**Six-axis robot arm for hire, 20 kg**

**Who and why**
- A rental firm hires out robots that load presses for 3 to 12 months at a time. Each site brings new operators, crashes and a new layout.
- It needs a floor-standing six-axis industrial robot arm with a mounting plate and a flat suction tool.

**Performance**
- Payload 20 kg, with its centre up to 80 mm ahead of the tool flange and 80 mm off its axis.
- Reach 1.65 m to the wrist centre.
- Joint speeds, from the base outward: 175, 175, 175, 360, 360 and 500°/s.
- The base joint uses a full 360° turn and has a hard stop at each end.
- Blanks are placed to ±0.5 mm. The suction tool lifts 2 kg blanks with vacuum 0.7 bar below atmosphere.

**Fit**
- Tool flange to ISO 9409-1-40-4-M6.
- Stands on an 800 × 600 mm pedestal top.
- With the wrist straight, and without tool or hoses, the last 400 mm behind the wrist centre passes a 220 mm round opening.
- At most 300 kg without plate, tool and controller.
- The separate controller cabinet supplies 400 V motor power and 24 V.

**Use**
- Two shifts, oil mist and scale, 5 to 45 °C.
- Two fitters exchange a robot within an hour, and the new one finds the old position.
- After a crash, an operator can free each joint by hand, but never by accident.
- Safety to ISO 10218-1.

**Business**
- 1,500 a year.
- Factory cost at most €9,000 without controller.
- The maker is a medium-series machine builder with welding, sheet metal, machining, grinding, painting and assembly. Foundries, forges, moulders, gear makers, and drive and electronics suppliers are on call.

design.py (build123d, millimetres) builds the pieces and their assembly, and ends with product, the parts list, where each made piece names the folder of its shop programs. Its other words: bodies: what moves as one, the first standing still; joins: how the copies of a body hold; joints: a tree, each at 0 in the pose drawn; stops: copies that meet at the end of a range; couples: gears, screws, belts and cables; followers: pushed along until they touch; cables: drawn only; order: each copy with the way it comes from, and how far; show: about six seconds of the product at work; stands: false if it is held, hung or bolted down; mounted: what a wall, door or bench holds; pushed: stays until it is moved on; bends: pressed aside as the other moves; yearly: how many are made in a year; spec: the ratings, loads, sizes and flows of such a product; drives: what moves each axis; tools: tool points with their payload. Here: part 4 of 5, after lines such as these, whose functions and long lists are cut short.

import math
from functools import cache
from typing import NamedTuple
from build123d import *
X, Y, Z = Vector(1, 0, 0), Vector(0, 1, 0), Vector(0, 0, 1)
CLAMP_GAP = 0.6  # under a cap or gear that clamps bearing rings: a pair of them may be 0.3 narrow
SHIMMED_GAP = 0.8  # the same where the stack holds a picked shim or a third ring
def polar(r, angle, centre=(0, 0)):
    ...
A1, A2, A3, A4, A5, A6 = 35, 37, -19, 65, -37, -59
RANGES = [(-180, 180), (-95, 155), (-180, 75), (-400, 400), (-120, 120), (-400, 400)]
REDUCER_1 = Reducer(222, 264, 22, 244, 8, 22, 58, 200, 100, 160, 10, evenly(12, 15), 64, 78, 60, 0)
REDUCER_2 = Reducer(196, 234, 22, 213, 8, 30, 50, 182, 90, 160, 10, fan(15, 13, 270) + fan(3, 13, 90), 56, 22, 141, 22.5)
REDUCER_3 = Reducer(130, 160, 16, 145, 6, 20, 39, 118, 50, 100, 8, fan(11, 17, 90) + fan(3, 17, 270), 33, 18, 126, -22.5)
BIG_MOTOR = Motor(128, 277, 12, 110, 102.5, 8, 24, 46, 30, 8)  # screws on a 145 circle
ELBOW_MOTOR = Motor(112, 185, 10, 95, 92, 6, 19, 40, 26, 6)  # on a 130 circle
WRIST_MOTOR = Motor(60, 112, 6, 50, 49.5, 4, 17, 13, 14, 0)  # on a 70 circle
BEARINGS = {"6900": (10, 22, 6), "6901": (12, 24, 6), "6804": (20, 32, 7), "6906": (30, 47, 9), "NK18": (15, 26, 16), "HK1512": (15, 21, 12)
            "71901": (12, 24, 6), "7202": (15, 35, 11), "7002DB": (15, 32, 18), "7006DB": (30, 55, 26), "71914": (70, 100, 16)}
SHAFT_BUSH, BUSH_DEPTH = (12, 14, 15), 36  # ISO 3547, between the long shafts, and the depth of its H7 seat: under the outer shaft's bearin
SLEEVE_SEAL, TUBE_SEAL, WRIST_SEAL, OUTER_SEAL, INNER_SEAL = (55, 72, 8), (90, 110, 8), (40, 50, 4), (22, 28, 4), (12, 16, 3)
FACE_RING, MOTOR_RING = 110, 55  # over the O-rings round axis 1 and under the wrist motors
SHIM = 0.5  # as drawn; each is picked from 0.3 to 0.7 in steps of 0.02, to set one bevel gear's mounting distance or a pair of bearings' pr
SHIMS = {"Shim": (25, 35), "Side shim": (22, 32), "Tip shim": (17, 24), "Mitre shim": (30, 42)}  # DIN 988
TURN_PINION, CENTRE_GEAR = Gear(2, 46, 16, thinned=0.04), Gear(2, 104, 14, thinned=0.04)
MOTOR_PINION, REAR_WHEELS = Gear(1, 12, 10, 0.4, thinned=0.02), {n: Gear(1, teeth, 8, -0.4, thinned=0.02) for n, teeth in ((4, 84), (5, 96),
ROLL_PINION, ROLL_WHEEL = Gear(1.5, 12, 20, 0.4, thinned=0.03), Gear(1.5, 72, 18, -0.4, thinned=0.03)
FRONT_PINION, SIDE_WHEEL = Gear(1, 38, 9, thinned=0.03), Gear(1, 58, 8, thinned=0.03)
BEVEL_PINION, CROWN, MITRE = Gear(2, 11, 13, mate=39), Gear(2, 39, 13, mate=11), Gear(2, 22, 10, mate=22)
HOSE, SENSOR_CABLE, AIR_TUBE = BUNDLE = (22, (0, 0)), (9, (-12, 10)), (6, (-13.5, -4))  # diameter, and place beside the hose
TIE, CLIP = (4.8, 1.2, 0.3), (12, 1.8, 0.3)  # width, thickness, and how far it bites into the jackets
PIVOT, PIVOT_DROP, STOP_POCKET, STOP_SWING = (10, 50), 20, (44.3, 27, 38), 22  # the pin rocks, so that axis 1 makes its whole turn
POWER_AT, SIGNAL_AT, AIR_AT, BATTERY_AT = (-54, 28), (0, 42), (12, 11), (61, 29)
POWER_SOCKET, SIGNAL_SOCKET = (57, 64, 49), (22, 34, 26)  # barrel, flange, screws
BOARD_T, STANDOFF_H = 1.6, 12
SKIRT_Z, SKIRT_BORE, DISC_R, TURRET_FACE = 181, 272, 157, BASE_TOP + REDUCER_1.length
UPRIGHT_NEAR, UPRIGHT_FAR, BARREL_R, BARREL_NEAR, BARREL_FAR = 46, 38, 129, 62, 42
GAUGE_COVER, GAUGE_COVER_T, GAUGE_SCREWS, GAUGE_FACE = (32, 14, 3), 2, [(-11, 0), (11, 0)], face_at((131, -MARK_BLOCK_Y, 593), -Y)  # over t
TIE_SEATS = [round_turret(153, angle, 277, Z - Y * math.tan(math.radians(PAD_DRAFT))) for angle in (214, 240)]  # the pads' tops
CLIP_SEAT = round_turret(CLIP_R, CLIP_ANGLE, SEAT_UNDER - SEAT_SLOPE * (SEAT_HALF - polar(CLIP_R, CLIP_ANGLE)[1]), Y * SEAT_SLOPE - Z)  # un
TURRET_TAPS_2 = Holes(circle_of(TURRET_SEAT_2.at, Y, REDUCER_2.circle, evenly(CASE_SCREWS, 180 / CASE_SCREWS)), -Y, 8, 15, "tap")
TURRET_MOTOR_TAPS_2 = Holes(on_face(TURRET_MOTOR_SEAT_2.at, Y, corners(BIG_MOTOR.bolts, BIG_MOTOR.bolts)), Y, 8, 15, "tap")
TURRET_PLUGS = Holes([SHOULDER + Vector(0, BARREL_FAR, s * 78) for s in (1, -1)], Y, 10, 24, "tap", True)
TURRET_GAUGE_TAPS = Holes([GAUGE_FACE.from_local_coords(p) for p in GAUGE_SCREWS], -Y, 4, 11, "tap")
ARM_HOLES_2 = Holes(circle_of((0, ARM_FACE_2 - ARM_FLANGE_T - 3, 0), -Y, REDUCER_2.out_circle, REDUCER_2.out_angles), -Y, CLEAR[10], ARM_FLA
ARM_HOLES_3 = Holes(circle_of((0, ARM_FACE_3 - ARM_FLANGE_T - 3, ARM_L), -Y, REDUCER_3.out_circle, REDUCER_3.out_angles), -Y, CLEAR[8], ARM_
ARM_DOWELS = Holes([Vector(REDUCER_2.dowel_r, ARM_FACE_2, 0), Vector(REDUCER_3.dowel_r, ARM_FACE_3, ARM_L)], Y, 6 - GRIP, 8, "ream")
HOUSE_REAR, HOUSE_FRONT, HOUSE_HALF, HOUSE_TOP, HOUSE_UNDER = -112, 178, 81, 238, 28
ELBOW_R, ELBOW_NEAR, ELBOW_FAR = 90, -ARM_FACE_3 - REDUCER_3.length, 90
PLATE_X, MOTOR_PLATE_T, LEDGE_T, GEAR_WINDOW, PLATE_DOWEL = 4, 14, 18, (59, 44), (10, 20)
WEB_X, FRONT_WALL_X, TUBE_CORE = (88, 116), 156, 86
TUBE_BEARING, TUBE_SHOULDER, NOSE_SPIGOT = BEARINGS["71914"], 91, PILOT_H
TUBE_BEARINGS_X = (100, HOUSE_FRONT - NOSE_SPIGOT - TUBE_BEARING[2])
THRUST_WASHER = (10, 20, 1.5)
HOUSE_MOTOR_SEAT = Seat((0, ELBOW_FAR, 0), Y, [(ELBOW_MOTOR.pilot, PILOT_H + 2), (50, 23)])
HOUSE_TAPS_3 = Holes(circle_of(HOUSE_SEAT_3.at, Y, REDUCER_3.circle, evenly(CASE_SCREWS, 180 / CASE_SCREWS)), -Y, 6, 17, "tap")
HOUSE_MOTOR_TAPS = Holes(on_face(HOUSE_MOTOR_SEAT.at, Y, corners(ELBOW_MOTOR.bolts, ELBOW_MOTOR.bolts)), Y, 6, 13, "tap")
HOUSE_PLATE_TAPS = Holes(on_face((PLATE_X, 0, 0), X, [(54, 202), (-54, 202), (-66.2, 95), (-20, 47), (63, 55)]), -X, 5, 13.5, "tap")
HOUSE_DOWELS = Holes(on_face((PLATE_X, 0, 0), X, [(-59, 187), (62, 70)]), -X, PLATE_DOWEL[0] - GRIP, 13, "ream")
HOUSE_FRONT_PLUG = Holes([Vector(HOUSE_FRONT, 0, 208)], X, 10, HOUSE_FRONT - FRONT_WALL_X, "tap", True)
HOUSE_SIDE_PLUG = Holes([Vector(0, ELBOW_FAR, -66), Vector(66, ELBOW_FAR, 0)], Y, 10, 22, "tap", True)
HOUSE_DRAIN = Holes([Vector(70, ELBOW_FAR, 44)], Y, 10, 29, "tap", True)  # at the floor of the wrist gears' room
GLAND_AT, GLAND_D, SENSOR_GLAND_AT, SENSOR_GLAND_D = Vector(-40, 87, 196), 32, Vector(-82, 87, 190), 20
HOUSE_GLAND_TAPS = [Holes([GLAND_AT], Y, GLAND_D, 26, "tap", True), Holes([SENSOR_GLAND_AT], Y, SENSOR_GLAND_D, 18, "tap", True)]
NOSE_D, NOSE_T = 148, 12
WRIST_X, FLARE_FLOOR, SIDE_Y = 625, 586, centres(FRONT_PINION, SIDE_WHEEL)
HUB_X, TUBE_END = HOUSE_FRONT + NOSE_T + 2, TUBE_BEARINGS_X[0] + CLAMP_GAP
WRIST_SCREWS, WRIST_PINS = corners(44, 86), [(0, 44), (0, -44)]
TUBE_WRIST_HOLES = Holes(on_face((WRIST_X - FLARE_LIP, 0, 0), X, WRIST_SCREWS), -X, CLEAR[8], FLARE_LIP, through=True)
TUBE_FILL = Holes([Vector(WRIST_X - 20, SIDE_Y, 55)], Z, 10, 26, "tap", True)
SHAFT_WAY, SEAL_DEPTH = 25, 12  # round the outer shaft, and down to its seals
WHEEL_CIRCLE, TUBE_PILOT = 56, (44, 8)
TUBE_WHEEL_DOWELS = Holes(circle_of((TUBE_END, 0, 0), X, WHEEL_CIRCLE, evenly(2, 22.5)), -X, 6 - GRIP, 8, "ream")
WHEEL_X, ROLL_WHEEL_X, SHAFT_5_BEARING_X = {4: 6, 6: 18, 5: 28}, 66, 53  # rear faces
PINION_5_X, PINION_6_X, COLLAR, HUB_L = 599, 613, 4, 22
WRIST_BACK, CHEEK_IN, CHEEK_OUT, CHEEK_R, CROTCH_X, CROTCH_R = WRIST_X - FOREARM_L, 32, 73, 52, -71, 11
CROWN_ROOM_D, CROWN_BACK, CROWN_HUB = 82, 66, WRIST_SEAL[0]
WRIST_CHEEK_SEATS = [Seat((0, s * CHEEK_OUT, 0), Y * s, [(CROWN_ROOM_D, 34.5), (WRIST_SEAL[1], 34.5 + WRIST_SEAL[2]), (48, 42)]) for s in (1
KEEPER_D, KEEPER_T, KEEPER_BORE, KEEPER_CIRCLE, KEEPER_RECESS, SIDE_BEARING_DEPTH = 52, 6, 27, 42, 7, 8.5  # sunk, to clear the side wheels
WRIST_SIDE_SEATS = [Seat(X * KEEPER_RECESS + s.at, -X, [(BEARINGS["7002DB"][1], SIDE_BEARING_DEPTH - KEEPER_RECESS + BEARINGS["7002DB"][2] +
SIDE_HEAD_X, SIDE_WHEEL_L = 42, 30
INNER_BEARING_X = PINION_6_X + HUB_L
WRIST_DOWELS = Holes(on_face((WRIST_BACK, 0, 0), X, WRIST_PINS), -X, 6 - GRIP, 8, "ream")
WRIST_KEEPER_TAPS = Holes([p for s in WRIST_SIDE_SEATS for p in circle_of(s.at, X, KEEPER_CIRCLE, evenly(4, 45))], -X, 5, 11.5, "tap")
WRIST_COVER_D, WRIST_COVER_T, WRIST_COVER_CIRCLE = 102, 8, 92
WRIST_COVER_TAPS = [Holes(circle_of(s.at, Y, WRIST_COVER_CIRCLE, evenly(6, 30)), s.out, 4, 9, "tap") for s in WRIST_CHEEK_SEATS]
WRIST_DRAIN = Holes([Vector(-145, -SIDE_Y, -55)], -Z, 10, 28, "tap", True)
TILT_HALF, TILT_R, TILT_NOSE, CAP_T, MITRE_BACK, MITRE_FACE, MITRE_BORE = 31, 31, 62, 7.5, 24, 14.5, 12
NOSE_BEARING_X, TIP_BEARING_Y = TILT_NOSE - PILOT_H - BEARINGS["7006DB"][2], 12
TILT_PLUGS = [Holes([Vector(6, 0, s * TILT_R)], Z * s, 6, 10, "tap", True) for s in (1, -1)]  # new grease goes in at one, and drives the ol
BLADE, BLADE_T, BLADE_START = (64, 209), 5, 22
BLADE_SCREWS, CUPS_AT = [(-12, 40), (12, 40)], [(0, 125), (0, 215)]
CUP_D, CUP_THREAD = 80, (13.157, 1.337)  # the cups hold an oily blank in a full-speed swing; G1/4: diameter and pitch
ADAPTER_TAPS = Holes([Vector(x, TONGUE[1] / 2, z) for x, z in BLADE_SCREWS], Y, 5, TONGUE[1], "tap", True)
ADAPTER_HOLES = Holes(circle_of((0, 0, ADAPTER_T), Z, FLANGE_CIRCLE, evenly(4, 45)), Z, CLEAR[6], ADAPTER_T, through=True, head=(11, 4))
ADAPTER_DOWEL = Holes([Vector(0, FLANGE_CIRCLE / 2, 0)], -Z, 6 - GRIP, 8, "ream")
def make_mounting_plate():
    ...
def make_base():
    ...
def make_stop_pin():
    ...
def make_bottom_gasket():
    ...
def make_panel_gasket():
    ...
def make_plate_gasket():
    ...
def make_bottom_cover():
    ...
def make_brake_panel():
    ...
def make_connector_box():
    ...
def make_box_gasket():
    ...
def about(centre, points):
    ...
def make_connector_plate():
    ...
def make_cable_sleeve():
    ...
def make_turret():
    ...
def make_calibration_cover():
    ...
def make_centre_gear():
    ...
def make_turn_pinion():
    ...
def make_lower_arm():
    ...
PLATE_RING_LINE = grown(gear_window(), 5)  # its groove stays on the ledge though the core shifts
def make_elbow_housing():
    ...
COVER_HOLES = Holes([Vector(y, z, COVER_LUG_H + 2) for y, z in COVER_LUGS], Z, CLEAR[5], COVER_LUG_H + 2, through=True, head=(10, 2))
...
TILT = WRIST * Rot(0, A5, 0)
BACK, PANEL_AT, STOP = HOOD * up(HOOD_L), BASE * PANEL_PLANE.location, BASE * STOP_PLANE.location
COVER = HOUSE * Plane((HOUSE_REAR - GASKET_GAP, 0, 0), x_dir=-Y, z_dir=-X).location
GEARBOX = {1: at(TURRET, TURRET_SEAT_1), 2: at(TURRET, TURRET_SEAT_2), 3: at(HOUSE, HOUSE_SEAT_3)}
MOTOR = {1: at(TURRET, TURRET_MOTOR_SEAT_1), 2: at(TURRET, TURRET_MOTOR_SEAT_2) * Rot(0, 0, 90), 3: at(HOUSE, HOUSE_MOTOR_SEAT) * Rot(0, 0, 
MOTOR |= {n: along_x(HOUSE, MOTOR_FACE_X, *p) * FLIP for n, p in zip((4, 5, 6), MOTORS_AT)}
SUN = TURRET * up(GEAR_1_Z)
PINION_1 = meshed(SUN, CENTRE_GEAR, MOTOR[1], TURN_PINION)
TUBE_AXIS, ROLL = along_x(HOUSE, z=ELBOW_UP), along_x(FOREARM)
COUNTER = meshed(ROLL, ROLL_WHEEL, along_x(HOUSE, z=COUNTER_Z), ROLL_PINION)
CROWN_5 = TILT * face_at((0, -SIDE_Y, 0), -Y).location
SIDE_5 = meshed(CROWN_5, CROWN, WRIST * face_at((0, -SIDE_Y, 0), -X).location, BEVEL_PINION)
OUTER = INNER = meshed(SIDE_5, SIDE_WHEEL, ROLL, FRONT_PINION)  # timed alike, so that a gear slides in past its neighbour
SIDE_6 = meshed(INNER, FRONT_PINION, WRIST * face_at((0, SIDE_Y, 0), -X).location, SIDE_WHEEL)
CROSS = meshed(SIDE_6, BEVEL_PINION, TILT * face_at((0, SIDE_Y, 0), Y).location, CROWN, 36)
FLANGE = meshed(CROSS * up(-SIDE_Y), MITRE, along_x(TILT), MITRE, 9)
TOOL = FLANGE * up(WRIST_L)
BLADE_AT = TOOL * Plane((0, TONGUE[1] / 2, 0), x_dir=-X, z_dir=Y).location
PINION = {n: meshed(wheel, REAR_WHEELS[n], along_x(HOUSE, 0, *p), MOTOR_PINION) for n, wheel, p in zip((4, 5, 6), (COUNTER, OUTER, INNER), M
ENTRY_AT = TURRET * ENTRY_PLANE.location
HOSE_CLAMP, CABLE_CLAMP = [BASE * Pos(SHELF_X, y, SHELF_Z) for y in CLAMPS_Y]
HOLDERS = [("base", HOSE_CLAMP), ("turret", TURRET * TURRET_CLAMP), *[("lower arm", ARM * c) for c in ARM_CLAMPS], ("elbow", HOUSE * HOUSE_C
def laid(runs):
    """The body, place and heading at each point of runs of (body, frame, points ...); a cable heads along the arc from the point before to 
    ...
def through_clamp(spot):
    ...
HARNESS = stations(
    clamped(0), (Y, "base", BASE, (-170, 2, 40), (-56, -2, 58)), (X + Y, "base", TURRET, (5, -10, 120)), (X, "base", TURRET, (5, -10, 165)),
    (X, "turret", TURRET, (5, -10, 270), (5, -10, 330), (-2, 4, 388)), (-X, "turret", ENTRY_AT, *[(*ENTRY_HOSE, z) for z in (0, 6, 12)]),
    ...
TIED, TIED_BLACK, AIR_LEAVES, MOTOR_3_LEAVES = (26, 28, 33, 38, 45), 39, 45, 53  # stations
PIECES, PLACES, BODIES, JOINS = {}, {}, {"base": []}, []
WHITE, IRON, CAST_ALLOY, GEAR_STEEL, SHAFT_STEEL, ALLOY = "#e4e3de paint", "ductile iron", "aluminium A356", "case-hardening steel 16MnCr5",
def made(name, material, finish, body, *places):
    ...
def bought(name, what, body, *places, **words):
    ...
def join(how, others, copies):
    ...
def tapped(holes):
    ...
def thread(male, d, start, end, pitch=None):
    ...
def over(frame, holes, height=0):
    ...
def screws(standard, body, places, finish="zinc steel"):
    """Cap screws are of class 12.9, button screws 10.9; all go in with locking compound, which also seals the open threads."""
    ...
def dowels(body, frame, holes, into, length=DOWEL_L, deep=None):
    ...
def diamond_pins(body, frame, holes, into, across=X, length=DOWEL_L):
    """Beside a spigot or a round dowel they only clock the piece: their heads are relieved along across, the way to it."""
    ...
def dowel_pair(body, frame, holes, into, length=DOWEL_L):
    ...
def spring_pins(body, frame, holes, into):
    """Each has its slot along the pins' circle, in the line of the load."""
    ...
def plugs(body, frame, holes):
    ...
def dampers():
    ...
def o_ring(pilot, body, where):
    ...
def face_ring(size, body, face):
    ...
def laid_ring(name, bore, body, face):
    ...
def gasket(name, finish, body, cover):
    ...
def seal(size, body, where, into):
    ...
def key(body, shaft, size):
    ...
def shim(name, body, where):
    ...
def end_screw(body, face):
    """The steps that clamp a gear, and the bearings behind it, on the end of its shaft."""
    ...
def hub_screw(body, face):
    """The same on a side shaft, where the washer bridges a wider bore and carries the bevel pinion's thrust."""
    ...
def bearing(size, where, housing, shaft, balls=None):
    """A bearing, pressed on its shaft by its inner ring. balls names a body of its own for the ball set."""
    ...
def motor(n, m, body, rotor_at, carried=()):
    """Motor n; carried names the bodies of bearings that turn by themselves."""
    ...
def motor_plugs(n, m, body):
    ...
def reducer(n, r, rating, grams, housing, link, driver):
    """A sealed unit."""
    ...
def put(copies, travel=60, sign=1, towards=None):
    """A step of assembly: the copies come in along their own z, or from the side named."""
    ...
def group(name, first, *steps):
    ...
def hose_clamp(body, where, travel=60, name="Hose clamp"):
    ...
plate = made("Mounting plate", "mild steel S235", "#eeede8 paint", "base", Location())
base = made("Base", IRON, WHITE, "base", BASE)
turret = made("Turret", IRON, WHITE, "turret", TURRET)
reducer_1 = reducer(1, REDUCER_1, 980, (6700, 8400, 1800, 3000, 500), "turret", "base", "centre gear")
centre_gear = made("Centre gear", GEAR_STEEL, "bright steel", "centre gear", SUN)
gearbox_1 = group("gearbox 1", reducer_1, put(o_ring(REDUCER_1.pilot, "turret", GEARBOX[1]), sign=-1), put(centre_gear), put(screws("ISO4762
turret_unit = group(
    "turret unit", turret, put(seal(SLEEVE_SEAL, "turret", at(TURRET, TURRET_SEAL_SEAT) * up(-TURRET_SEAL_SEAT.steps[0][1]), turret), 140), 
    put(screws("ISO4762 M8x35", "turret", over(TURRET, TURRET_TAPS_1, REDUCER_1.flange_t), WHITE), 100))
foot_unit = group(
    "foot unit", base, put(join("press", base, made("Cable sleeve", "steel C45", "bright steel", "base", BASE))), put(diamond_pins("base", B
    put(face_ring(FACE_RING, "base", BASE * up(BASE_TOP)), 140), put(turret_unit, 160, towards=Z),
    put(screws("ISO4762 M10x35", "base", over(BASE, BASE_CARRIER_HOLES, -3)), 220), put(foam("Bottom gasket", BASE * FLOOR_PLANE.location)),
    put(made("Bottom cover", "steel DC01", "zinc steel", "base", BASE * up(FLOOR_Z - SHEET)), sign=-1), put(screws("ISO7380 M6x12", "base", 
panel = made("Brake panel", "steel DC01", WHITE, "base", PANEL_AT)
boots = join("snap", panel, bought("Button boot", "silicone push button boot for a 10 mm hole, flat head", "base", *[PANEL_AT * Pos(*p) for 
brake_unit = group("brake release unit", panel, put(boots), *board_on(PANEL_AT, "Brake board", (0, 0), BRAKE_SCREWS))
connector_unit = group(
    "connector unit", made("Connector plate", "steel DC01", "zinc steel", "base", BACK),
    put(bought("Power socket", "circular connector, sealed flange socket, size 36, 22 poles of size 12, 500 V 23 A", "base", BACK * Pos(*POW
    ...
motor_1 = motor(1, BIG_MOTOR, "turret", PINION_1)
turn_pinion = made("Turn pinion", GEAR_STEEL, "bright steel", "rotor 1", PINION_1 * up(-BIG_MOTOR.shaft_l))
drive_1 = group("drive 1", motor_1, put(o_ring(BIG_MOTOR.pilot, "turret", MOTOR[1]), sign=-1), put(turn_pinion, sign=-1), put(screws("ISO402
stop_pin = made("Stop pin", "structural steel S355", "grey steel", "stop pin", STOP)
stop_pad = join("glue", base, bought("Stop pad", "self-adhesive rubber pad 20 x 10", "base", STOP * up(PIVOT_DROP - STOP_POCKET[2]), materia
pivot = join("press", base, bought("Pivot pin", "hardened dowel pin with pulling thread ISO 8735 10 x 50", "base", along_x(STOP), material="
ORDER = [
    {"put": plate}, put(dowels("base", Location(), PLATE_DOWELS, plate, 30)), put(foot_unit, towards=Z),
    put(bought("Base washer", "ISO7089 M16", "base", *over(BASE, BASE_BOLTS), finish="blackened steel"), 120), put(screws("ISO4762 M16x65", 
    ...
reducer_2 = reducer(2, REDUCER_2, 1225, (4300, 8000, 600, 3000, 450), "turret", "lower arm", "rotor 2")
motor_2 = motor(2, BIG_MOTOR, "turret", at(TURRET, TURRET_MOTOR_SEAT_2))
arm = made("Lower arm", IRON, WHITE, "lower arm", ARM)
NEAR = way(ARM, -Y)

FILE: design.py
ORDER += [
    put(group("gearbox 2", reducer_2, put(o_ring(REDUCER_2.pilot, "turret", GEARBOX[2]), 120, -1)), 200, towards=NEAR),
    put(screws("ISO4762 M8x35", "turret", over(TURRET, TURRET_TAPS_2, REDUCER_2.flange_t), WHITE)), put(plugs("turret", TURRET, TURRET_PLUGS)),
    put(made("Calibration cover", "steel DC01", WHITE, "turret", TURRET * GAUGE_FACE.location)), put(screws("ISO4762 M4x12", "turret", over(TURRET, TURRET_GAUGE_TAPS, GAUGE_COVER_T))),
    put(group("drive 2", motor_2, put(o_ring(BIG_MOTOR.pilot, "turret", MOTOR[2]), sign=-1)), 150, towards=-NEAR),
    put(screws("ISO4762 M8x25", "turret", over(TURRET, TURRET_MOTOR_TAPS_2, BIG_MOTOR.flange_t), WHITE), 300), *motor_plugs(2, BIG_MOTOR, "turret"),
    put(group("arm unit", arm, put(diamond_pins("lower arm", ARM, ARM_DOWELS, arm)), *dampers()), 120, towards=NEAR),
    put(screws("ISO4762 M10x40", "lower arm", over(ARM, ARM_HOLES_2, -3), WHITE), 130),
]

# Axis 4, and the shafts to the wrist
AHEAD = way(HOUSE, X)
house = made("Elbow housing", CAST_ALLOY, WHITE, "elbow", HOUSE)
tube = made("Forearm tube", IRON, WHITE, "forearm", FOREARM)
nose = made("Nose ring", ALLOY, WHITE, "elbow", TUBE_AXIS * up(HOUSE_FRONT + CLAMP_GAP))
motor_plate = made("Motor plate", ALLOY, "aluminium", "elbow", along_x(HOUSE, MOTOR_FACE_X))
wrist = made("Wrist housing", CAST_ALLOY, WHITE, "forearm", WRIST)
gear = lambda name, body, where: made(name, GEAR_STEEL, "bright steel", body, where)
shaft = lambda name, body, where: made(name, SHAFT_STEEL, "bright steel", body, where)
spacer = lambda name, body, where: made(name, "mild steel S235", "bright steel", body, where)
roll_wheel, countershaft = gear("Roll wheel", "forearm", ROLL), gear("Countershaft", "countershaft", COUNTER)
outer_shaft, inner_shaft = shaft("Outer shaft", "outer shaft", OUTER), shaft("Inner shaft", "inner shaft", INNER)
wheels = {4: join("press", countershaft, gear("Counter wheel", "countershaft", COUNTER * up(PLATE_X))), 5: join("press", outer_shaft, gear("Large bore wheel", "outer shaft", OUTER * up(WHEEL_X[5]))),
          6: join("press", inner_shaft, gear("Small bore wheel", "inner shaft", INNER * up(PLATE_X)))}
outer_pinion = join("press", outer_shaft, gear("Outer pinion", "outer shaft", OUTER * up(FLARE_FLOOR)))
inner_pinion = join("press", inner_shaft, gear("Inner pinion", "inner shaft", INNER * up(PINION_6_X)))
wrist_motors = {n: motor(n, WRIST_MOTOR, "elbow", PINION[n] * up(MOTOR_FACE_X) * FLIP, carried) for n, carried in ((4, ()), (5, ("motor 5 with axis 4",)), (6, ("motor 6 with axis 4", "motor 6 with axis 5")))}
pinions = {n: join("press", wrist_motors[n][1:], gear(f"Motor pinion {n}", f"rotor {n}", PINION[n])) for n in (4, 5, 6)}
pinion_units = {n: group(f"pinion unit {n}", pinions[n], put(key(f"rotor {n}", PINION[n], PINION_KEY))) for n in (4, 5, 6)}
rotor_units = {n: group(f"rotor unit {n}", wrist_motors[n][1:2], put(pinion_units[n], towards=AHEAD)) for n in (4, 5, 6)}
counter_unit = group(
    "countershaft unit", countershaft, put(key("countershaft", COUNTER, COUNTERSHAFT_KEY)), put(wheels[4], sign=-1), put(bearing("6901", COUNTER * up(PLATE_X - BEARING_W), motor_plate, countershaft), sign=-1))
# Two seals between the long shafts and two round them keep the elbow's and the wrist's oil apart, and the forearm dry.
# Behind its seals two bushes in the outer shaft steady the slender inner one against the forces of its gears.
shaft_bushes = join("press", outer_shaft, bought("Shaft bush", "wrapped composite bush {} x {} x {}".format(*SHAFT_BUSH), "outer shaft", *[at(OUTER, seat) * up(-BUSH_DEPTH) for seat in OUTER_SHAFT_SEATS],
                                                 material="mild steel strip with sintered bronze and PTFE lining", finish="tin-plated steel"))
shaft_unit = group(
    "shaft unit", outer_shaft, put(bearing("6804", OUTER * up(SHAFT_5_BEARING_X), roll_wheel, outer_shaft), sign=-1), put(key("outer shaft", OUTER, OUTER_SHAFT_KEYS[0])), put(wheels[5], sign=-1),
    put(inner_shaft, 640, -1), *[put([bush], 80) for bush in shaft_bushes], *[put(seal(INNER_SEAL, "outer shaft", at(OUTER, seat) * up(-seat.steps[0][1]), outer_shaft)) for seat in OUTER_SHAFT_SEATS],
    *[put(key("inner shaft", INNER, size)) for size in INNER_SHAFT_KEYS], put(wheels[6], sign=-1), put(bearing("6900", INNER * up(PLATE_X - BEARING_W), motor_plate, inner_shaft), sign=-1))
roll_unit = group("roll wheel unit", roll_wheel, put(seal(OUTER_SEAL, "forearm", at(ROLL, ROLL_WHEEL_SEAT) * up(-SEAL_DEPTH), roll_wheel)), put(o_ring(TUBE_PILOT[0], "forearm", ROLL * up(ROLL_WHEEL_END))))
tube_unit = group("tube unit", tube, put(diamond_pins("forearm", FOREARM, TUBE_WHEEL_DOWELS, tube, TUBE_WHEEL_DOWELS.spots[0] - X * TUBE_END)))
plate_unit = group("motor plate unit", motor_plate, put(laid_ring("Plate ring", 150, "elbow", along_x(HOUSE, PLATE_X))))
front_key = key("outer shaft", OUTER, OUTER_SHAFT_KEYS[1])

# Axes 5 and 6. The wrist housing holds oil; the tilt body is packed with grease, behind the cap's lip seal and O-ring
# and the contact seals of the 6906-2RS. That bearing's outer ring and the trunnion's face go in with sealant.
tilt_body = made("Tilt body", "steel C45", WHITE, "tilt body", TILT)
CAP_AT = along_x(TILT, TILT_NOSE + CLAMP_GAP)
cap = made("Flange cap", "steel C45", WHITE, "tilt body", CAP_AT)
trunnion, cross_shaft, flange = shaft("Trunnion", "tilt body", CROWN_5), shaft("Cross shaft", "cross shaft", CROSS), shaft("Tool flange", "flange", FLANGE)


def bevel(name, size, body, where):
    what = f"spiral bevel gear, module {size.module}, {size.teeth} teeth, of a case-hardened set lapped with its {size.mate} tooth mate"
    return bought(name, what, body, where, material="steel", finish="bright steel")


def crown_steps(n, body, where, screw):
    return [put(made("Crown shim", "steel DC01", "bright steel", body, where * up(SHOULDER_OF_CROWN))), put(crowns[n]), put(screws(screw, body, over(where, CROWN_HOLES, -CROWN_HOLES.head[1])))]


crowns = {5: bevel("Crown wheel", CROWN, "tilt body", CROWN_5), 6: bevel("Crown wheel", CROWN, "cross shaft", CROSS)}
mitres = join("press", cross_shaft, bevel("Mitre gear", MITRE, "cross shaft", CROSS * up(-SIDE_Y))) + join("press", flange, bevel("Mitre gear", MITRE, "flange", FLANGE))
side_shafts, side_wheels, side_steps, wheel_steps = {}, {}, [], []
for n, side, wheel_at, balls in ((5, SIDE_5, up(SIDE_END) * FLIP, None), (6, SIDE_6, up(-WRIST_BACK), "side shaft 6 with axis 5")):
    on = f"side shaft {n}"
    side_shafts[n] = bevel("Side shaft", BEVEL_PINION, on, side)
    PIECES["Side shaft"]["threads"] = tapped(SIDE_SHAFT_TAP)
    side_wheels[n] = join("press", side_shafts[n], gear("Side wheel", on, side * wheel_at))
    needles = bearing("NK18", side * up(SIDE_HEAD_X), wrist, side_shafts[n])
    join("press", wrist, needles[:1])  # pushed home by the sleeve
    unit = group(f"side unit {n}", side_shafts[n], put(needles, 180), put(spacer("Side spacer", on, side * up(NEEDLES_END)), 180), put(spacer("Side sleeve", "forearm", side * up(NEEDLES_END)), 180))
    side_steps += [put(unit, 160, towards=-AHEAD), put(shim("Side shim", "forearm", side * up(SIDE_BEARING_Z - SHIM))),
                   put(bearing("7002DB", side * up(SIDE_BEARING_Z), wrist, side_shafts[n], balls)),  # the pair is drawn on by the shaft's end thread
                   put(spacer("Hub spacer", on, side * up(-WRIST_BACK - SIDE_BEARING_DEPTH))), put(key(on, side, SIDE_SHAFT_KEY), 20)]
    wheel_steps += [put(side_wheels[n], towards=-AHEAD), *hub_screw(on, side * up(SIDE_END))]
cross_unit = group(
    "cross shaft unit", cross_shaft, put(dowels("cross shaft", CROSS, CROSS_SHAFT_DOWELS, cross_shaft, 12)), put(spring_pins("cross shaft", CROSS, CROSS_SHAFT_PINS, cross_shaft)),
    put(bearing("6906", CROSS * up(MITRE_BACK - SIDE_Y), tilt_body, cross_shaft), sign=-1), put(mitres[:1], sign=-1), put(spacer("Cross spacer", "cross shaft", CROSS * up(-SIDE_Y - TIP_BEARING_Y)), sign=-1),
    put(bearing("71901", CROSS * up(CROSS_TIP_Z), tilt_body, cross_shaft), sign=-1))
cap_unit = group("cap unit", cap, put(seal(WRIST_SEAL, "tilt body", CAP_AT * up(CAP_T - 1) * FLIP, cap), sign=-1), put(o_ring(CAP_SPIGOT, "tilt body", CAP_AT), sign=-1))
flange_unit = group(
    "flange unit", flange, put(spring_pins("flange", FLANGE, FLANGE_MITRE_PINS, flange)), put(cap_unit, 80, towards=-way(FLANGE)), put(bearing("7006DB", FLANGE * up(NOSE_BEARING_X), tilt_body, flange), 80, -1),
    put(shim("Mitre shim", "flange", FLANGE * up(NOSE_BEARING_X - SHIM)), sign=-1), put(spacer("Flange spacer", "flange", FLANGE * up(MITRE_BACK)), sign=-1), put(mitres[1:], sign=-1), *end_screw("flange", FLANGE * up(MITRE_FACE) * FLIP))
cover_steps = []
for n, seat, taps, axis, journal in zip((6, 5), WRIST_CHEEK_SEATS, WRIST_COVER_TAPS, (CROSS, CROWN_5), (cross_shaft, trunnion)):
    lid = made("Wrist cover", ALLOY, WHITE, "forearm", at(WRIST, seat))
    unit = group(f"wrist cover unit {n}", lid, put(o_ring(CROWN_ROOM_D, "forearm", at(WRIST, seat)), sign=-1), put(shim("Shim", "forearm", axis * up(CROWN_STEPS[-1][1])), sign=-1))
    cover_steps += [put(bearing("7202", axis * up(COVER_BEARING_Z), lid, journal)), put(unit, towards=way(axis)), put(screws("ISO4762 M4x12", "forearm", over(WRIST, taps, WRIST_COVER_T - 4)))]
# The cheeks' seals go in after the shafts, back first over their cones.
wrist_unit = group(
    "wrist unit", wrist, *side_steps,
    put(made("Bearing keeper", "steel C45", "bright steel", "forearm", *[at(WRIST, seat) * up(SHIMMED_GAP) for seat in WRIST_SIDE_SEATS])),
    put(screws("ISO7380 M5x16", "forearm", over(WRIST, WRIST_KEEPER_TAPS, SHIMMED_GAP + KEEPER_T))),
    *wheel_steps, put(dowel_pair("forearm", WRIST, WRIST_DOWELS, wrist)), put(group("tilt unit", tilt_body, put(shim("Tip shim", "tilt body", CROSS * up(CROSS_TIP_Z - SHIM)))), 100, towards=AHEAD),
    put(group("trunnion unit", trunnion, put(dowels("tilt body", CROWN_5, TRUNNION_DOWELS, trunnion, 30, TRUNNION_DOWELS.depth + 6))), towards=way(CROWN_5)), put(cross_unit, 110, towards=way(CROSS)),
    *[put(seal(WRIST_SEAL, "forearm", at(WRIST, seat) * up(-seat.steps[1][1]), wrist)) for seat in WRIST_CHEEK_SEATS],
    *crown_steps(5, "tilt body", CROWN_5, "ISO4762 M5x35"), *crown_steps(6, "cross shaft", CROSS, "ISO4762 M5x16"), *cover_steps,
    put(flange_unit, 80, towards=way(FLANGE)), put(screws("ISO4762 M4x16", "tilt body", over(CAP_AT, CAP_HOLES))), put(plugs("forearm", WRIST, WRIST_DRAIN)),
    *[put(bought("Grease plug", "hexagon socket plug M6 x 6, with sealant", "tilt body", *over(TILT, holes), material="steel", finish="zinc steel", threads=thread(True, 6, 0, -6)), 30) for holes in TILT_PLUGS])

# The upper arm is built on a bench, and lifted on with reducer 3. The forearm's bearings drop, back to back, into the housing at 90 C;
# the roll wheel lies on the press's anvil and backs their inner rings while the tube goes in. Motor plate and wrist slide over bearings that are on their shafts.
# The roll wheel's screws clamp the thin inner rings, and are tightened to 5 N m only.
reducer_3 = reducer(3, REDUCER_3, 410, (1700, 3000, 500, 550, 280), "elbow", "lower arm", "rotor 3")
motor_3 = motor(3, ELBOW_MOTOR, "elbow", at(HOUSE, HOUSE_MOTOR_SEAT))
tube_bearings = [bearing("71914", TUBE_AXIS * up(x), house, tube) for x in TUBE_BEARINGS_X]
join("press", house, [outer for outer, _ in tube_bearings])

upper_arm = group(
    "upper arm", house, put(tube_bearings[0], 110), put(spacer("Tube spacer", "elbow", TUBE_AXIS * up(TUBE_BEARINGS_X[1] - TUBE_SPAN)), 100),
    put(spacer("Journal spacer", "forearm", TUBE_AXIS * up(TUBE_BEARINGS_X[1] - TUBE_SPAN)), 100), put(tube_bearings[1]),
    put(group("nose unit", nose, put(o_ring(TUBE_BEARING[1], "elbow", PLACES[nose[0]]), sign=-1)), towards=AHEAD), put(screws("ISO4762 M5x16", "elbow", over(PLACES[nose[0]], NOSE_HOLES, -NOSE_HOLES.head[1]))),
    put(seal(TUBE_SEAL, "elbow", PLACES[nose[0]] * up(NOSE_T - 1) * FLIP, nose), sign=-1),
    put(bought("Thrust washer", "plain thrust washer {} x {} x {}, PTFE on steel".format(*THRUST_WASHER), "elbow", COUNTER * up(COUNTER_END), material="steel", finish="grey steel"), 240, -1),
    put(join("press", house, bought("Needle bearing", "drawn cup needle bearing HK1512, 15 x 21 x 12", "elbow", COUNTER * up(WEB_X[0]), material="bearing steel", finish="ground steel")), 230, -1),
    put(roll_unit, 240, towards=-AHEAD), put(tube_unit, 120, towards=AHEAD), put(screws("ISO4762 M6x35", "forearm", over(ROLL, ROLL_WHEEL_HOLES, -ROLL_WHEEL_HOLES.head[1])), 240),
    put(shaft_unit, 780, towards=-AHEAD), put(seal(OUTER_SEAL, "forearm", ROLL * up(FLARE_FLOOR - SEAL_DEPTH), tube), 80),
    put(bearing("6804", OUTER * up(FLARE_FLOOR - BEARINGS["6804"][2]), tube, outer_shaft), 80), {"put": front_key, "path": [way(PLACES[front_key[0]]) * 4, AHEAD * 60]}, put(outer_pinion), put(inner_pinion),
    put(bearing("6900", INNER * up(INNER_BEARING_X), wrist, inner_shaft, "inner shaft with axis 5")), put(counter_unit, 230, towards=-AHEAD),
    put(dowel_pair("elbow", HOUSE, HOUSE_DOWELS, house, PLATE_DOWEL[1]), 140), put(plate_unit, 140, towards=-AHEAD), put(screws("ISO4762 M5x25", "elbow", over(HOUSE, HOUSE_PLATE_TAPS, MOTOR_PLATE_T)), 140),
    put(laid_ring("Wrist ring", 125, "forearm", ROLL * up(WRIST_X))), put(wrist_unit, towards=AHEAD), put(plugs("forearm", FOREARM, TUBE_FILL)),
    *[{"put": [screw], "path": [-AHEAD * 34, way(FOREARM) * (4 * z)]} for screw, (_, z) in zip(screws("ISO4762 M8x30", "forearm", over(FOREARM, TUBE_WRIST_HOLES)), WRIST_SCREWS)],
    *[put(group(f"drive {n}", wrist_motors[n][:1] + rotor_units[n] + wrist_motors[n][2:], put(face_ring(MOTOR_RING, "elbow", MOTOR[n]), sign=-1)), 180, towards=-AHEAD) for n in (4, 5, 6)],
    put(screws("ISO4762 M4x12", "elbow", over(PLACES[motor_plate[0]], MOTOR_PLATE_TAPS, WRIST_MOTOR.flange_t)), 160),
    put(group("gearbox 3", reducer_3, put(o_ring(REDUCER_3.pilot, "elbow", GEARBOX[3]), 180, -1)), 220, towards=NEAR), put(screws("ISO4762 M6x30", "elbow", over(HOUSE, HOUSE_TAPS_3, REDUCER_3.flange_t), WHITE)),
    *[put(plugs("elbow", HOUSE, holes)) for holes in (HOUSE_FRONT_PLUG, HOUSE_DRAIN, HOUSE_SIDE_PLUG)])
ORDER += [
    put(upper_arm, 120, towards=-NEAR), put(screws("ISO4762 M8x35", "lower arm", over(ARM, ARM_HOLES_3, -3), WHITE), 100),
    put(group("drive 3", motor_3, put(o_ring(ELBOW_MOTOR.pilot, "elbow", MOTOR[3]), sign=-1)), 80, towards=-NEAR), put(screws("ISO4762 M6x20", "elbow", over(HOUSE, HOUSE_MOTOR_TAPS, ELBOW_MOTOR.flange_t), WHITE), 220),
    *motor_plugs(3, ELBOW_MOTOR, "elbow"),
    *[put(bought(name, f"{name.lower()} {d} mm, M{tap.d} x 1.5", "elbow", *over(HOUSE, tap), material="plastic", finish="black plastic", threads=thread(True, tap.d, 0, -12)))
      for name, (d, _), tap in zip(("Conduit gland", "Cable gland"), BUNDLE, HOUSE_GLAND_TAPS)],
    put(gasket("Cover gasket", "grey rubber", "elbow", COVER)), put(made("Rear cover", CAST_ALLOY, WHITE, "elbow", COVER)), put(screws("ISO4762 M5x16", "elbow", over(COVER, COVER_HOLES, -2)), 80),
]
for holder in HOLDERS[1:]:
    ORDER += hose_clamp(*holder)
# A clip and two ties hold the harness up where it passes over the stop pin.
ORDER += [
    put(bought("Hose clip", "rubber-lined P-clip DIN 3016, 25 x 12", "turret", TURRET * CLIP_SEAT.location, material="steel", finish="zinc steel"), 30),
    put(screws("ISO7380 M5x10", "turret", [TURRET * CLIP_SEAT.location * up(CLIP[1])]), 40),
]
for seat in TIE_SEATS:
    ORDER += [put(bought("Mounting tie", "nylon bundling strap with a ratchet head and an M5 eye, 4.8 x 200, 220 N", "turret", TURRET * seat.location, material="nylon", finish="white plastic")),
              put(screws("ISO7380 M5x10", "turret", [TURRET * seat.location * up(TIE[1])]))]
for name, finish, where in (("Cable tie", "white plastic", TIED), ("Black cable tie", "black plastic", [TIED_BLACK])):
    ORDER += [{"put": bought(name, "nylon bundling strap with a ratchet head, 4.8 x 160, 220 N", *HARNESS[n], material="nylon", finish=finish), "in_place": "tied"} for n in where]

# The tool
adapter = made("Tool adapter", ALLOY, "aluminium", "flange", TOOL)
CUPS = [BLADE_AT * Pos(*p) for p in CUPS_AT]
ORDER += [
    put(group("adapter unit", adapter, put(diamond_pins("flange", TOOL, ADAPTER_DOWEL, adapter, Y))), towards=way(TOOL)), put(screws("ISO4762 M6x16", "flange", over(TOOL, ADAPTER_HOLES, -ADAPTER_HOLES.head[1])), 80),
    put(made("Tool blade", "aluminium 5052-H32", "aluminium", "flange", BLADE_AT)), put(screws("ISO7380 M5x12", "flange", over(TOOL, ADAPTER_TAPS, BLADE_T))),
    put(bought("Suction cup", f"flat vacuum cup {CUP_D} mm with inner ribs, nbr, G1/4 stem", "flange", *CUPS, material="rubber", finish="grey rubber", grams=60, threads=thread(True, CUP_THREAD[0], 0, BLADE_T + 6, CUP_THREAD[1])), sign=-1),
    *[put(bought(f"Cup {kind}", f"push-in {kind} 6 mm, G1/4 female", "flange", cup * up(BLADE_T), material="brass", finish="nickel", threads=thread(False, CUP_THREAD[0], 0, 6, CUP_THREAD[1]))) for kind, cup in zip(("tee", "elbow"), CUPS)],
]


def copies(name, piece):
    return [where * piece for copy, where in PLACES.items() if copy.rpartition("-")[0] == name]


if __name__ == "__main__":
    assembly = Compound(children=[
        *copies("Mounting plate", make_mounting_plate()),  # Mounting plate
        *copies("Base", make_base()),  # Base
        *copies("Turret", make_turret()),  # Turret
        *copies("Centre gear", make_centre_gear()),  # Centre gear
        *copies("Cable sleeve", make_cable_sleeve()),  # Cable sleeve
        *copies("Bottom gasket", make_bottom_gasket()),  # Bottom gasket
        *copies("Bottom cover", make_bottom_cover()),  # Bottom cover
        *copies("Brake panel", make_brake_panel()),  # Brake panel
        *copies("Brake board", make_brake_board()),  # Brake board
        *copies("Connector plate", make_connector_plate()),  # Connector plate
        *copies("Measurement board", make_measurement_board()),  # Measurement board
        *copies("Turn pinion", make_turn_pinion()),  # Turn pinion
        *copies("Stop pin", make_stop_pin()),  # Stop pin
        *copies("Panel gasket", make_panel_gasket()),  # Panel gasket
        *copies("Box gasket", make_box_gasket()),  # Box gasket
        *copies("Connector box", make_connector_box()),  # Connector box
        *copies("Plate gasket", make_plate_gasket()),  # Plate gasket
        *copies("Calibration cover", make_calibration_cover()),  # Calibration cover
        *copies("Lower arm", make_lower_arm()),  # Lower arm
        *copies("Elbow housing", make_elbow_housing()),  # Elbow housing
        *copies("Forearm tube", make_forearm_tube()),  # Forearm tube
        *copies("Nose ring", make_nose_ring()),  # Nose ring
        *copies("Motor plate", make_motor_plate()),  # Motor plate
        *copies("Wrist housing", make_wrist_housing()),  # Wrist housing
        *copies("Roll wheel", make_roll_wheel()),  # Roll wheel
        *copies("Countershaft", make_countershaft()),  # Countershaft
        *copies("Outer shaft", make_outer_shaft()),  # Outer shaft
        *copies("Inner shaft", make_inner_shaft()),  # Inner shaft
        *copies("Counter wheel", make_counter_wheel()),  # Counter wheel
        *copies("Small bore wheel", make_small_bore_wheel()),  # Small bore wheel
        *copies("Large bore wheel", make_large_bore_wheel()),  # Large bore wheel
        *copies("Outer pinion", make_outer_pinion()),  # Outer pinion
        *copies("Inner pinion", make_inner_pinion()),  # Inner pinion
        *copies("Motor pinion 4", make_motor_pinion_4()),  # Motor pinion 4
        *copies("Motor pinion 5", make_motor_pinion_5()),  # Motor pinion 5
        *copies("Motor pinion 6", make_motor_pinion_6()),  # Motor pinion 6
        *copies("Tilt body", make_tilt_body()),  # Tilt body
        *copies("Flange cap", make_flange_cap()),  # Flange cap
        *copies("Trunnion", make_trunnion()),  # Trunnion
        *copies("Cross shaft", make_cross_shaft()),  # Cross shaft
        *copies("Tool flange", make_tool_flange()),  # Tool flange
        *copies("Side wheel", make_side_wheel()),  # Side wheel
        *copies("Side spacer", make_side_spacer()),  # Side spacer
        *copies("Hub spacer", make_hub_spacer()),  # Hub spacer
        *copies("Bearing keeper", make_bearing_keeper()),  # Bearing keeper
        *copies("Side sleeve", make_side_sleeve()),  # Side sleeve
        *copies("Cross spacer", make_cross_spacer()),  # Cross spacer
        *copies("Crown shim", make_crown_shim()),  # Crown shim
        *copies("Flange spacer", make_flange_spacer()),  # Flange spacer
        *copies("Wrist cover", make_wrist_cover()),  # Wrist cover
        *copies("Tube spacer", make_tube_spacer()),  # Tube spacer
        *copies("Journal spacer", make_journal_spacer()),  # Journal spacer
        *copies("Cover gasket", make_cover_gasket()),  # Cover gasket
        *copies("Rear cover", make_rear_cover()),  # Rear cover
        *copies("Tool adapter", make_tool_adapter()),  # Tool adapter
        *copies("Tool blade", make_tool_blade()),  # Tool blade
        *copies("Air coupling", make_air_coupling()),  # Air coupling
        *copies("Base washer", ring(17, 30, 3, 0.1)),  # Base washer
        *copies("Battery", make_battery()),  # Battery
        *copies("Bearing 6804 inner ring", make_inner_ring("6804")),  # Bearing 6804 inner ring
        *copies("Bearing 6804 outer ring", make_outer_ring("6804")),  # Bearing 6804 outer ring
        *copies("Bearing 6900 balls", make_ball_set("6900")),  # Bearing 6900 balls
        *copies("Bearing 6900 inner race", make_inner_ring("6900")),  # Bearing 6900 inner race
        *copies("Bearing 6900 inner ring", make_inner_ring("6900")),  # Bearing 6900 inner ring
        *copies("Bearing 6900 outer race", make_outer_ring("6900", False)),  # Bearing 6900 outer race
        *copies("Bearing 6900 outer ring", make_outer_ring("6900")),  # Bearing 6900 outer ring
        *copies("Bearing 6901 inner ring", make_inner_ring("6901")),  # Bearing 6901 inner ring
        *copies("Bearing 6901 outer ring", make_outer_ring("6901")),  # Bearing 6901 outer ring
        *copies("Bearing 6906 inner ring", make_inner_ring("6906")),  # Bearing 6906 inner ring
        *copies("Bearing 6906 outer ring", make_outer_ring("6906")),  # Bearing 6906 outer ring
        *copies("Bearing 7002DB balls", make_ball_set("7002DB")),  # Bearing 7002DB balls
        *copies("Bearing 7002DB inner race", make_inner_ring("7002DB")),  # Bearing 7002DB inner race
        *copies("Bearing 7002DB inner ring", make_inner_ring("7002DB")),  # Bearing 7002DB inner ring
        *copies("Bearing 7002DB outer race", make_outer_ring("7002DB", False)),  # Bearing 7002DB outer race
        *copies("Bearing 7002DB outer ring", make_outer_ring("7002DB")),  # Bearing 7002DB outer ring
        *copies("Bearing 7006DB inner ring", make_inner_ring("7006DB")),  # Bearing 7006DB inner ring
        *copies("Bearing 7006DB outer ring", make_outer_ring("7006DB")),  # Bearing 7006DB outer ring
        *copies("Bearing 71901 inner ring", make_inner_ring("71901")),  # Bearing 71901 inner ring
        *copies("Bearing 71901 outer ring", make_outer_ring("71901")),  # Bearing 71901 outer ring
        *copies("Bearing 71914 inner ring", make_inner_ring("71914")),  # Bearing 71914 inner ring
        *copies("Bearing 71914 outer ring", make_outer_ring("71914")),  # Bearing 71914 outer ring
        *copies("Bearing 7202 inner ring", make_inner_ring("7202")),  # Bearing 7202 inner ring
        *copies("Bearing 7202 outer ring", make_outer_ring("7202")),  # Bearing 7202 outer ring
        *copies("Bearing NK18 inner ring", make_inner_ring("NK18")),  # Bearing NK18 inner ring
        *copies("Bearing NK18 outer ring", make_outer_ring("NK18")),  # Bearing NK18 outer ring
        *copies("Black cable tie", make_cable_tie()),  # Black cable tie
        *copies("Button boot", make_button_boot()),  # Button boot
        *copies("Button screw M3x6", make_screw("ISO7380 M3x6")),  # Button screw M3x6
        *copies("Button screw M5x10", make_screw("ISO7380 M5x10")),  # Button screw M5x10
        *copies("Button screw M5x12", make_screw("ISO7380 M5x12")),  # Button screw M5x12
        *copies("Button screw M5x16", make_screw("ISO7380 M5x16")),  # Button screw M5x16
        *copies("Button screw M6x12", make_screw("ISO7380 M6x12")),  # Button screw M6x12
        *copies("Button screw M6x16", make_screw("ISO7380 M6x16")),  # Button screw M6x16
        *copies("Cable clamp", make_cable_clamp()),  # Cable clamp
        *copies("Cable entry plate", make_entry_plate()),  # Cable entry plate
        *copies("Cable gland", make_gland(SENSOR_GLAND_D, SENSOR_CABLE[0])),  # Cable gland
        *copies("Cable tie", make_cable_tie()),  # Cable tie
        *copies("Cap screw M10x35", make_screw("ISO4762 M10x35")),  # Cap screw M10x35
        *copies("Cap screw M10x40", make_screw("ISO4762 M10x40")),  # Cap screw M10x40
        *copies("Cap screw M16x65", make_screw("ISO4762 M16x65")),  # Cap screw M16x65
        *copies("Cap screw M4x12", make_screw("ISO4762 M4x12")),  # Cap screw M4x12
        *copies("Cap screw M4x16", make_screw("ISO4762 M4x16")),  # Cap screw M4x16
        *copies("Cap screw M5x10", make_screw("ISO4762 M5x10")),  # Cap screw M5x10
        *copies("Cap screw M5x12", make_screw("ISO4762 M5x12")),  # Cap screw M5x12
        *copies("Cap screw M5x16", make_screw("ISO4762 M5x16")),  # Cap screw M5x16
        *copies("Cap screw M5x25", make_screw("ISO4762 M5x25")),  # Cap screw M5x25
        *copies("Cap screw M5x35", make_screw("ISO4762 M5x35")),  # Cap screw M5x35
        *copies("Cap screw M6x16", make_screw("ISO4762 M6x16")),  # Cap screw M6x16
        *copies("Cap screw M6x20", make_screw("ISO4762 M6x20")),  # Cap screw M6x20
        *copies("Cap screw M6x30", make_screw("ISO4762 M6x30")),  # Cap screw M6x30
        *copies("Cap screw M6x35", make_screw("ISO4762 M6x35")),  # Cap screw M6x35
        *copies("Cap screw M6x90", make_screw("ISO4762 M6x90")),  # Cap screw M6x90
        *copies("Cap screw M8x25", make_screw("ISO4762 M8x25")),  # Cap screw M8x25
        *copies("Cap screw M8x30", make_screw("ISO4762 M8x30")),  # Cap screw M8x30
        *copies("Cap screw M8x35", make_screw("ISO4762 M8x35")),  # Cap screw M8x35
        *copies("Conduit gland", make_gland(GLAND_D, HOSE[0])),  # Conduit gland
        *copies("Coupling nut", make_coupling_nut()),  # Coupling nut
        *copies("Crown wheel", make_crown_wheel()),  # Crown wheel
        *copies("Cup elbow", make_cup_elbow()),  # Cup elbow
        *copies("Cup tee", make_cup_tee()),  # Cup tee
        *copies("Damper", make_damper()),  # Damper
        *copies("Dowel 10x20", make_dowel(*PLATE_DOWEL)),  # Dowel 10x20
        *copies("Dowel 12x30", make_dowel(12, 30)),  # Dowel 12x30
        *copies("Dowel 5x12", make_dowel(5, 12)),  # Dowel 5x12
        *copies("Dowel 5x30", make_dowel(5, 30)),  # Dowel 5x30
        *copies("Dowel", make_dowel()),  # Dowel
        *copies("Diamond pin 6", make_diamond_pin()),  # Diamond pin 6
        *copies("Diamond pin 10", make_diamond_pin(*PLATE_DOWEL)),  # Diamond pin 10
        *copies("Spring pin", make_spring_pin()),  # Spring pin
        *copies("Drain plug", make_screw("ISO4026 M10x10")),  # Drain plug
        *copies("Earth tag", make_earth_tag()),  # Earth tag
        *copies("Elbow motor bearing", make_motor_bearing(ELBOW_MOTOR)),  # Elbow motor bearing
        *copies("Elbow motor brake", make_motor_brake(ELBOW_MOTOR)),  # Elbow motor brake
        *copies("Elbow motor frame", make_motor_frame(ELBOW_MOTOR)),  # Elbow motor frame
        *copies("Elbow motor lid", make_motor_lid(ELBOW_MOTOR)),  # Elbow motor lid
        *copies("Elbow motor resolver", make_motor_resolver(ELBOW_MOTOR)),  # Elbow motor resolver
        *copies("Elbow motor rotor", make_motor_rotor(ELBOW_MOTOR)),  # Elbow motor rotor
        *copies("Elbow motor seal", make_shaft_seal(*MOTOR_SEALS[ELBOW_MOTOR])),  # Elbow motor seal
        *copies("Elbow motor stator", make_motor_stator(ELBOW_MOTOR)),  # Elbow motor stator
        *copies("End washer", ring(*END_WASHER, 0.1)),  # End washer
        *copies("Grease plug", make_screw("ISO4026 M6x6")),  # Grease plug
        *copies("Hose clamp", make_hose_clamp()),  # Hose clamp
        *copies("Hose clip", make_hose_clip()),  # Hose clip
        *copies("Hub washer", ring(*HUB_WASHER)),  # Hub washer

        *copies("Key 3x12", make_key(PINION_KEY)),  # Key 3x12
        *copies("Key 3x20", make_key(INNER_SHAFT_KEYS[0])),  # Key 3x20
        *copies("Key 4x25", make_key(COUNTERSHAFT_KEY)),  # Key 4x25
        *copies("Key 5x25", make_key(SIDE_SHAFT_KEY)),  # Key 5x25
        *copies("Main motor bearing", make_motor_bearing(BIG_MOTOR)),  # Main motor bearing
        *copies("Main motor brake", make_motor_brake(BIG_MOTOR)),  # Main motor brake
        *copies("Main motor frame", make_motor_frame(BIG_MOTOR)),  # Main motor frame
        *copies("Main motor lid", make_motor_lid(BIG_MOTOR)),  # Main motor lid
        *copies("Main motor resolver", make_motor_resolver(BIG_MOTOR)),  # Main motor resolver
        *copies("Main motor rotor", make_motor_rotor(BIG_MOTOR)),  # Main motor rotor
        *copies("Main motor seal", make_shaft_seal(*MOTOR_SEALS[BIG_MOTOR])),  # Main motor seal
        *copies("Main motor stator", make_motor_stator(BIG_MOTOR)),  # Main motor stator
        *copies("Mitre gear", make_mitre_gear()),  # Mitre gear
        *copies("Mitre shim", ring(*SHIMS["Mitre shim"], SHIM, 0.05)),  # Mitre shim
        *copies("Mounting tie", make_mounting_tie()),  # Mounting tie
        *copies("Needle bearing", make_needle_cup()),  # Needle bearing
        *copies("O ring 100", make_o_ring(100)),  # O ring 100
        *copies("O ring 110", make_o_ring(110)),  # O ring 110
        *copies("O ring 130", make_o_ring(130)),  # O ring 130
        *copies("O ring 196", make_o_ring(196)),  # O ring 196
        *copies("O ring 222", make_o_ring(222)),  # O ring 222
        *copies("O ring 44", make_o_ring(TUBE_PILOT[0])),  # O ring 44
        *copies("O ring 55", make_o_ring(55)),  # O ring 55
        *copies("O ring 82", make_o_ring(82)),  # O ring 82
        *copies("O ring 95", make_o_ring(95)),  # O ring 95
        *copies("Oil plug", make_oil_plug()),  # Oil plug
        *copies("Pivot pin", make_pivot_pin()),  # Pivot pin
        *copies("Plate ring", make_laid_ring(PLATE_RING_LINE)),  # Plate ring
        *copies("Power plug", make_motor_plug("Power plug")),  # Power plug
        *copies("Power socket", make_socket(*POWER_SOCKET)),  # Power socket
        *copies("Reducer 1 bearing", make_reducer_bearing(REDUCER_1)),  # Reducer 1 bearing
        *copies("Reducer 1 carrier", make_reducer_carrier(REDUCER_1)),  # Reducer 1 carrier
        *copies("Reducer 1 case", make_reducer_case(REDUCER_1)),  # Reducer 1 case
        *copies("Reducer 1 disc", make_reducer_disc(REDUCER_1)),  # Reducer 1 disc
        *copies("Reducer 1 input", make_hollow_input()),  # Reducer 1 input
        *copies("Reducer 2 bearing", make_reducer_bearing(REDUCER_2)),  # Reducer 2 bearing
        *copies("Reducer 2 carrier", make_reducer_carrier(REDUCER_2)),  # Reducer 2 carrier
        *copies("Reducer 2 case", make_reducer_case(REDUCER_2)),  # Reducer 2 case
        *copies("Reducer 2 disc", make_reducer_disc(REDUCER_2)),  # Reducer 2 disc
        *copies("Reducer 2 input", make_input_shaft(REDUCER_2, BIG_MOTOR, BARREL_NEAR + BARREL_FAR)),  # Reducer 2 input
        *copies("Reducer 3 bearing", make_reducer_bearing(REDUCER_3)),  # Reducer 3 bearing
        *copies("Reducer 3 carrier", make_reducer_carrier(REDUCER_3)),  # Reducer 3 carrier
        *copies("Reducer 3 case", make_reducer_case(REDUCER_3)),  # Reducer 3 case
        *copies("Reducer 3 disc", make_reducer_disc(REDUCER_3)),  # Reducer 3 disc
        *copies("Reducer 3 input", make_input_shaft(REDUCER_3, ELBOW_MOTOR, ELBOW_NEAR + ELBOW_FAR)),  # Reducer 3 input
        *copies("Resolver plug", make_motor_plug("Resolver plug")),  # Resolver plug
        *copies("Set screw M6x10", make_screw("ISO4026 M6x10")),  # Set screw M6x10
        *copies("Shaft bush", make_shaft_bush()),  # Shaft bush
        *copies("Shaft seal 12", make_shaft_seal(*INNER_SEAL)),  # Shaft seal 12
        *copies("Shaft seal 22", make_shaft_seal(*OUTER_SEAL)),  # Shaft seal 22
        *copies("Shaft seal 40", make_shaft_seal(*WRIST_SEAL)),  # Shaft seal 40
        *copies("Shaft seal 55", make_shaft_seal(*SLEEVE_SEAL)),  # Shaft seal 55
        *copies("Shaft seal 90", make_shaft_seal(*TUBE_SEAL)),  # Shaft seal 90
        *copies("Shim", ring(*SHIMS["Shim"], SHIM, 0.05)),  # Shim
        *copies("Side shaft", make_side_shaft()),  # Side shaft
        *copies("Side shim", ring(*SHIMS["Side shim"], SHIM, 0.05)),  # Side shim
        *copies("Signal socket", make_socket(*SIGNAL_SOCKET)),  # Signal socket
        *copies("Standoff", make_standoff()),  # Standoff
        *copies("Stop pad", make_stop_pad()),  # Stop pad
        *copies("Suction cup", make_suction_cup()),  # Suction cup
        *copies("Thrust washer", ring(*THRUST_WASHER, 0.1)),  # Thrust washer
        *copies("Tip shim", ring(*SHIMS["Tip shim"], SHIM, 0.05)),  # Tip shim
        *copies("Wrist motor bearing", make_motor_bearing(WRIST_MOTOR)),  # Wrist motor bearing
        *copies("Wrist motor brake", make_motor_brake(WRIST_MOTOR)),  # Wrist motor brake
        *copies("Wrist motor frame", make_motor_frame(WRIST_MOTOR)),  # Wrist motor frame
        *copies("Wrist motor lid", make_motor_lid(WRIST_MOTOR)),  # Wrist motor lid
        *copies("Wrist motor resolver", make_motor_resolver(WRIST_MOTOR)),  # Wrist motor resolver
        *copies("Wrist motor rotor", make_motor_rotor(WRIST_MOTOR)),  # Wrist motor rotor
        *copies("Wrist motor seal", make_shaft_seal(*MOTOR_SEALS[WRIST_MOTOR])),  # Wrist motor seal
        *copies("Wrist motor stator", make_motor_stator(WRIST_MOTOR)),  # Wrist motor stator
        *copies("Wrist ring", make_laid_ring(WRIST_RING_LINE)),  # Wrist ring
    ])


# ---- Joints and gearing

def hinge(name, on, moves, where, axis=Z, **words):
    return {"name": name, "type": "hinge", "on": on, "moves": moves, "at": where.position, "axis": way(where, axis), **words}


LINKS = ["base", "turret", "lower arm", "elbow", "forearm", "tilt body", "flange"]
AXES = [(TURRET * up(TURRET_FACE), Z, A1), (ARM * Pos(0, -BARREL_NEAR), Y, A2), (HOUSE * Pos(0, -ELBOW_NEAR), Y, A3), (FOREARM * Pos(HOUSE_FRONT, 0), X, A4), (TILT, Y, A5), (FLANGE * up(TILT_NOSE), Z, A6)]
JOINTS = [hinge(f"axis {n + 1}", LINKS[n], LINKS[n + 1], where, axis, range=[end - angle for end in RANGES[n]]) for n, (where, axis, angle) in enumerate(AXES)]
JOINTS.append(hinge("stop pin", "base", "stop pin", STOP, X, range=[-STOP_SWING, STOP_SWING], holds_by=stop_pad + stop_pin))
COUPLES = []


def follows(body, on, where, drive, turns, between, **words):
    JOINTS.append(hinge(body, on, body, where))
    COUPLES.append({"follows": body, "drive": drive, "ratio": turns, "between": between, **words})


REAR, FRONT = {n: -wheel.teeth / MOTOR_PINION.teeth for n, wheel in REAR_WHEELS.items()}, ratio(SIDE_5, SIDE_WHEEL, OUTER, FRONT_PINION)
BEVEL_6, MITRES = ratio(CROSS, CROWN, SIDE_6, BEVEL_PINION), ratio(FLANGE, MITRE, CROSS * up(-SIDE_Y), MITRE)
follows("centre gear", "turret", SUN, "axis 1", -REDUCER_1.ratio, [reducer_1[2], reducer_1[1]], unit=True)
follows("rotor 1", "turret", PINION_1, "centre gear", -CENTRE_GEAR.teeth / TURN_PINION.teeth, turn_pinion + centre_gear)
follows("rotor 2", "turret", MOTOR[2], "axis 2", REDUCER_2.ratio, [reducer_2[2], reducer_2[1]], unit=True)
follows("rotor 3", "elbow", MOTOR[3], "axis 3", -REDUCER_3.ratio, [reducer_3[2], reducer_3[1]], unit=True)
follows("countershaft", "elbow", COUNTER, "axis 4", -ROLL_WHEEL.teeth / ROLL_PINION.teeth, countershaft + roll_wheel)
follows("rotor 4", "elbow", PINION[4], "countershaft", REAR[4], pinions[4] + wheels[4])
follows("side shaft 5", "forearm", SIDE_5 * up(-WRIST_BACK), "axis 5", -ratio(CROWN_5, CROWN, SIDE_5, BEVEL_PINION), side_shafts[5] + crowns[5])
follows("outer shaft", "forearm", OUTER * up(FLARE_FLOOR), "side shaft 5", FRONT, outer_pinion + side_wheels[5])
follows("cross shaft", "tilt body", CROSS, "axis 6", MITRES, mitres)
follows("motor 5 with axis 4", "elbow", PINION[5], "axis 4", REAR[5], pinions[5] + wheels[5])
follows("rotor 5", "motor 5 with axis 4", PINION[5], "outer shaft", REAR[5], pinions[5] + wheels[5])
follows("side shaft 6 with axis 5", "forearm", SIDE_6 * up(-WRIST_BACK), "axis 5", BEVEL_6, side_shafts[6] + crowns[6])
follows("side shaft 6", "side shaft 6 with axis 5", SIDE_6 * up(-WRIST_BACK), "cross shaft", BEVEL_6, side_shafts[6] + crowns[6])
follows("inner shaft with axis 5", "forearm", INNER * up(INNER_BEARING_X), "side shaft 6 with axis 5", FRONT, inner_pinion + side_wheels[6])
follows("inner shaft", "inner shaft with axis 5", INNER * up(INNER_BEARING_X), "side shaft 6", FRONT, inner_pinion + side_wheels[6])
follows("motor 6 with axis 4", "elbow", PINION[6], "axis 4", REAR[6], pinions[6] + wheels[6])
follows("motor 6 with axis 5", "motor 6 with axis 4", PINION[6], "inner shaft with axis 5", REAR[6], pinions[6] + wheels[6])
follows("rotor 6", "motor 6 with axis 5", PINION[6], "inner shaft", REAR[6], pinions[6] + wheels[6])

RATINGS = [(980, 2450, 175), (1225, 3060, 175), (410, 1030, 175), (52, 100, 360), (52, 100, 360), (25, 50, 500)]  # N m rated and peak, degrees a second; the gearing sets the peaks
# Motor 5 turns with axis 4, and motor 6 with both 4 and 5; "with" names the nearer
DRIVES = [{"joint": f"axis {n}", "by": parts[:2], "rated": rated, "peak": peak, "speed": speed, "brake": True, **({"with": f"axis {n - 1}"} if n > 4 else {})}
          for n, (parts, (rated, peak, speed)) in enumerate(zip((motor_1, motor_2, motor_3, *wrist_motors.values()), RATINGS), 1)]


# ---- Cables

def cable(d, finish, *runs):
    return {"d": d, "finish": finish, "through": laid(runs)}


def along(member, first=0, last=len(HARNESS)):
    """The runs of one member of the harness between two stations."""
    return [(body, frame, (0, *member[1])) for body, frame in HARNESS[first:last + 1]]


def to_plug(n, m, body, plug):
    return body, MOTOR[n], *[motor_socket(m, plug, MOTOR_PLUGS[plug][2] + gap).origin for gap in (16, 0)]


def plugged(board, plug, *heights):
    return "base", board, *[(*plug, z) for z in heights]


def from_socket(u, v, depth):
    return plugged(BACK, about(POWER_AT, [(u, v)])[0], -16, -depth)


def down_to_clamp(spot, start=-110, drop=61, r=51):
    """From the power socket, in two even bends, into the clamp that takes the twist of axis 1."""
    (end, y, z), *_ = held = through_clamp(spot)
    bends = [polar(r, a, (start, z + drop - r)) for a in (65, 40)] + [polar(r, a, (end, z + r)) for a in (220, 245)]
    return "base", CABLE_CLAMP, *[(u, y, v) for u, v in bends], *held


def through_turret(in_sleeve, in_entry):
    return ("base", TURRET, (*in_sleeve, 140), (*in_sleeve, 200)), ("turret", TURRET, (*in_sleeve, 270), (*in_sleeve, 326)), ("turret", ENTRY_AT, *[(*in_entry, z) for z in (-6, 6, 18)])


def through_gland(spot):
    return "elbow", HOUSE, *[spot + Y * gap for gap in (44, 22, 0, -24)]


def to_socket(n, x):
    return "elbow", MOTOR[n], *[(x, -5 - gap, WRIST_MOTOR.length + 5) for gap in (10, 0)]


BLACK, PALE = "black rubber", "#dcdcd4 plastic"
UNDER_PANEL, BEHIND_PLATE = PLACES["Brake board-1"], PLACES["Measurement board-1"] * up(BOARD_T)
IN_BAY = {4: [(-66, 36, 204), (-100, -20, 208), (-120, -40, 194)], 5: [(-70, 46, 200), (-102, 42, 204), (-120, 42, 190)], 6: [(-70, 40, 210), (-110, 6, 204), (-127, 0, 166), (-127, 18, 116)]}
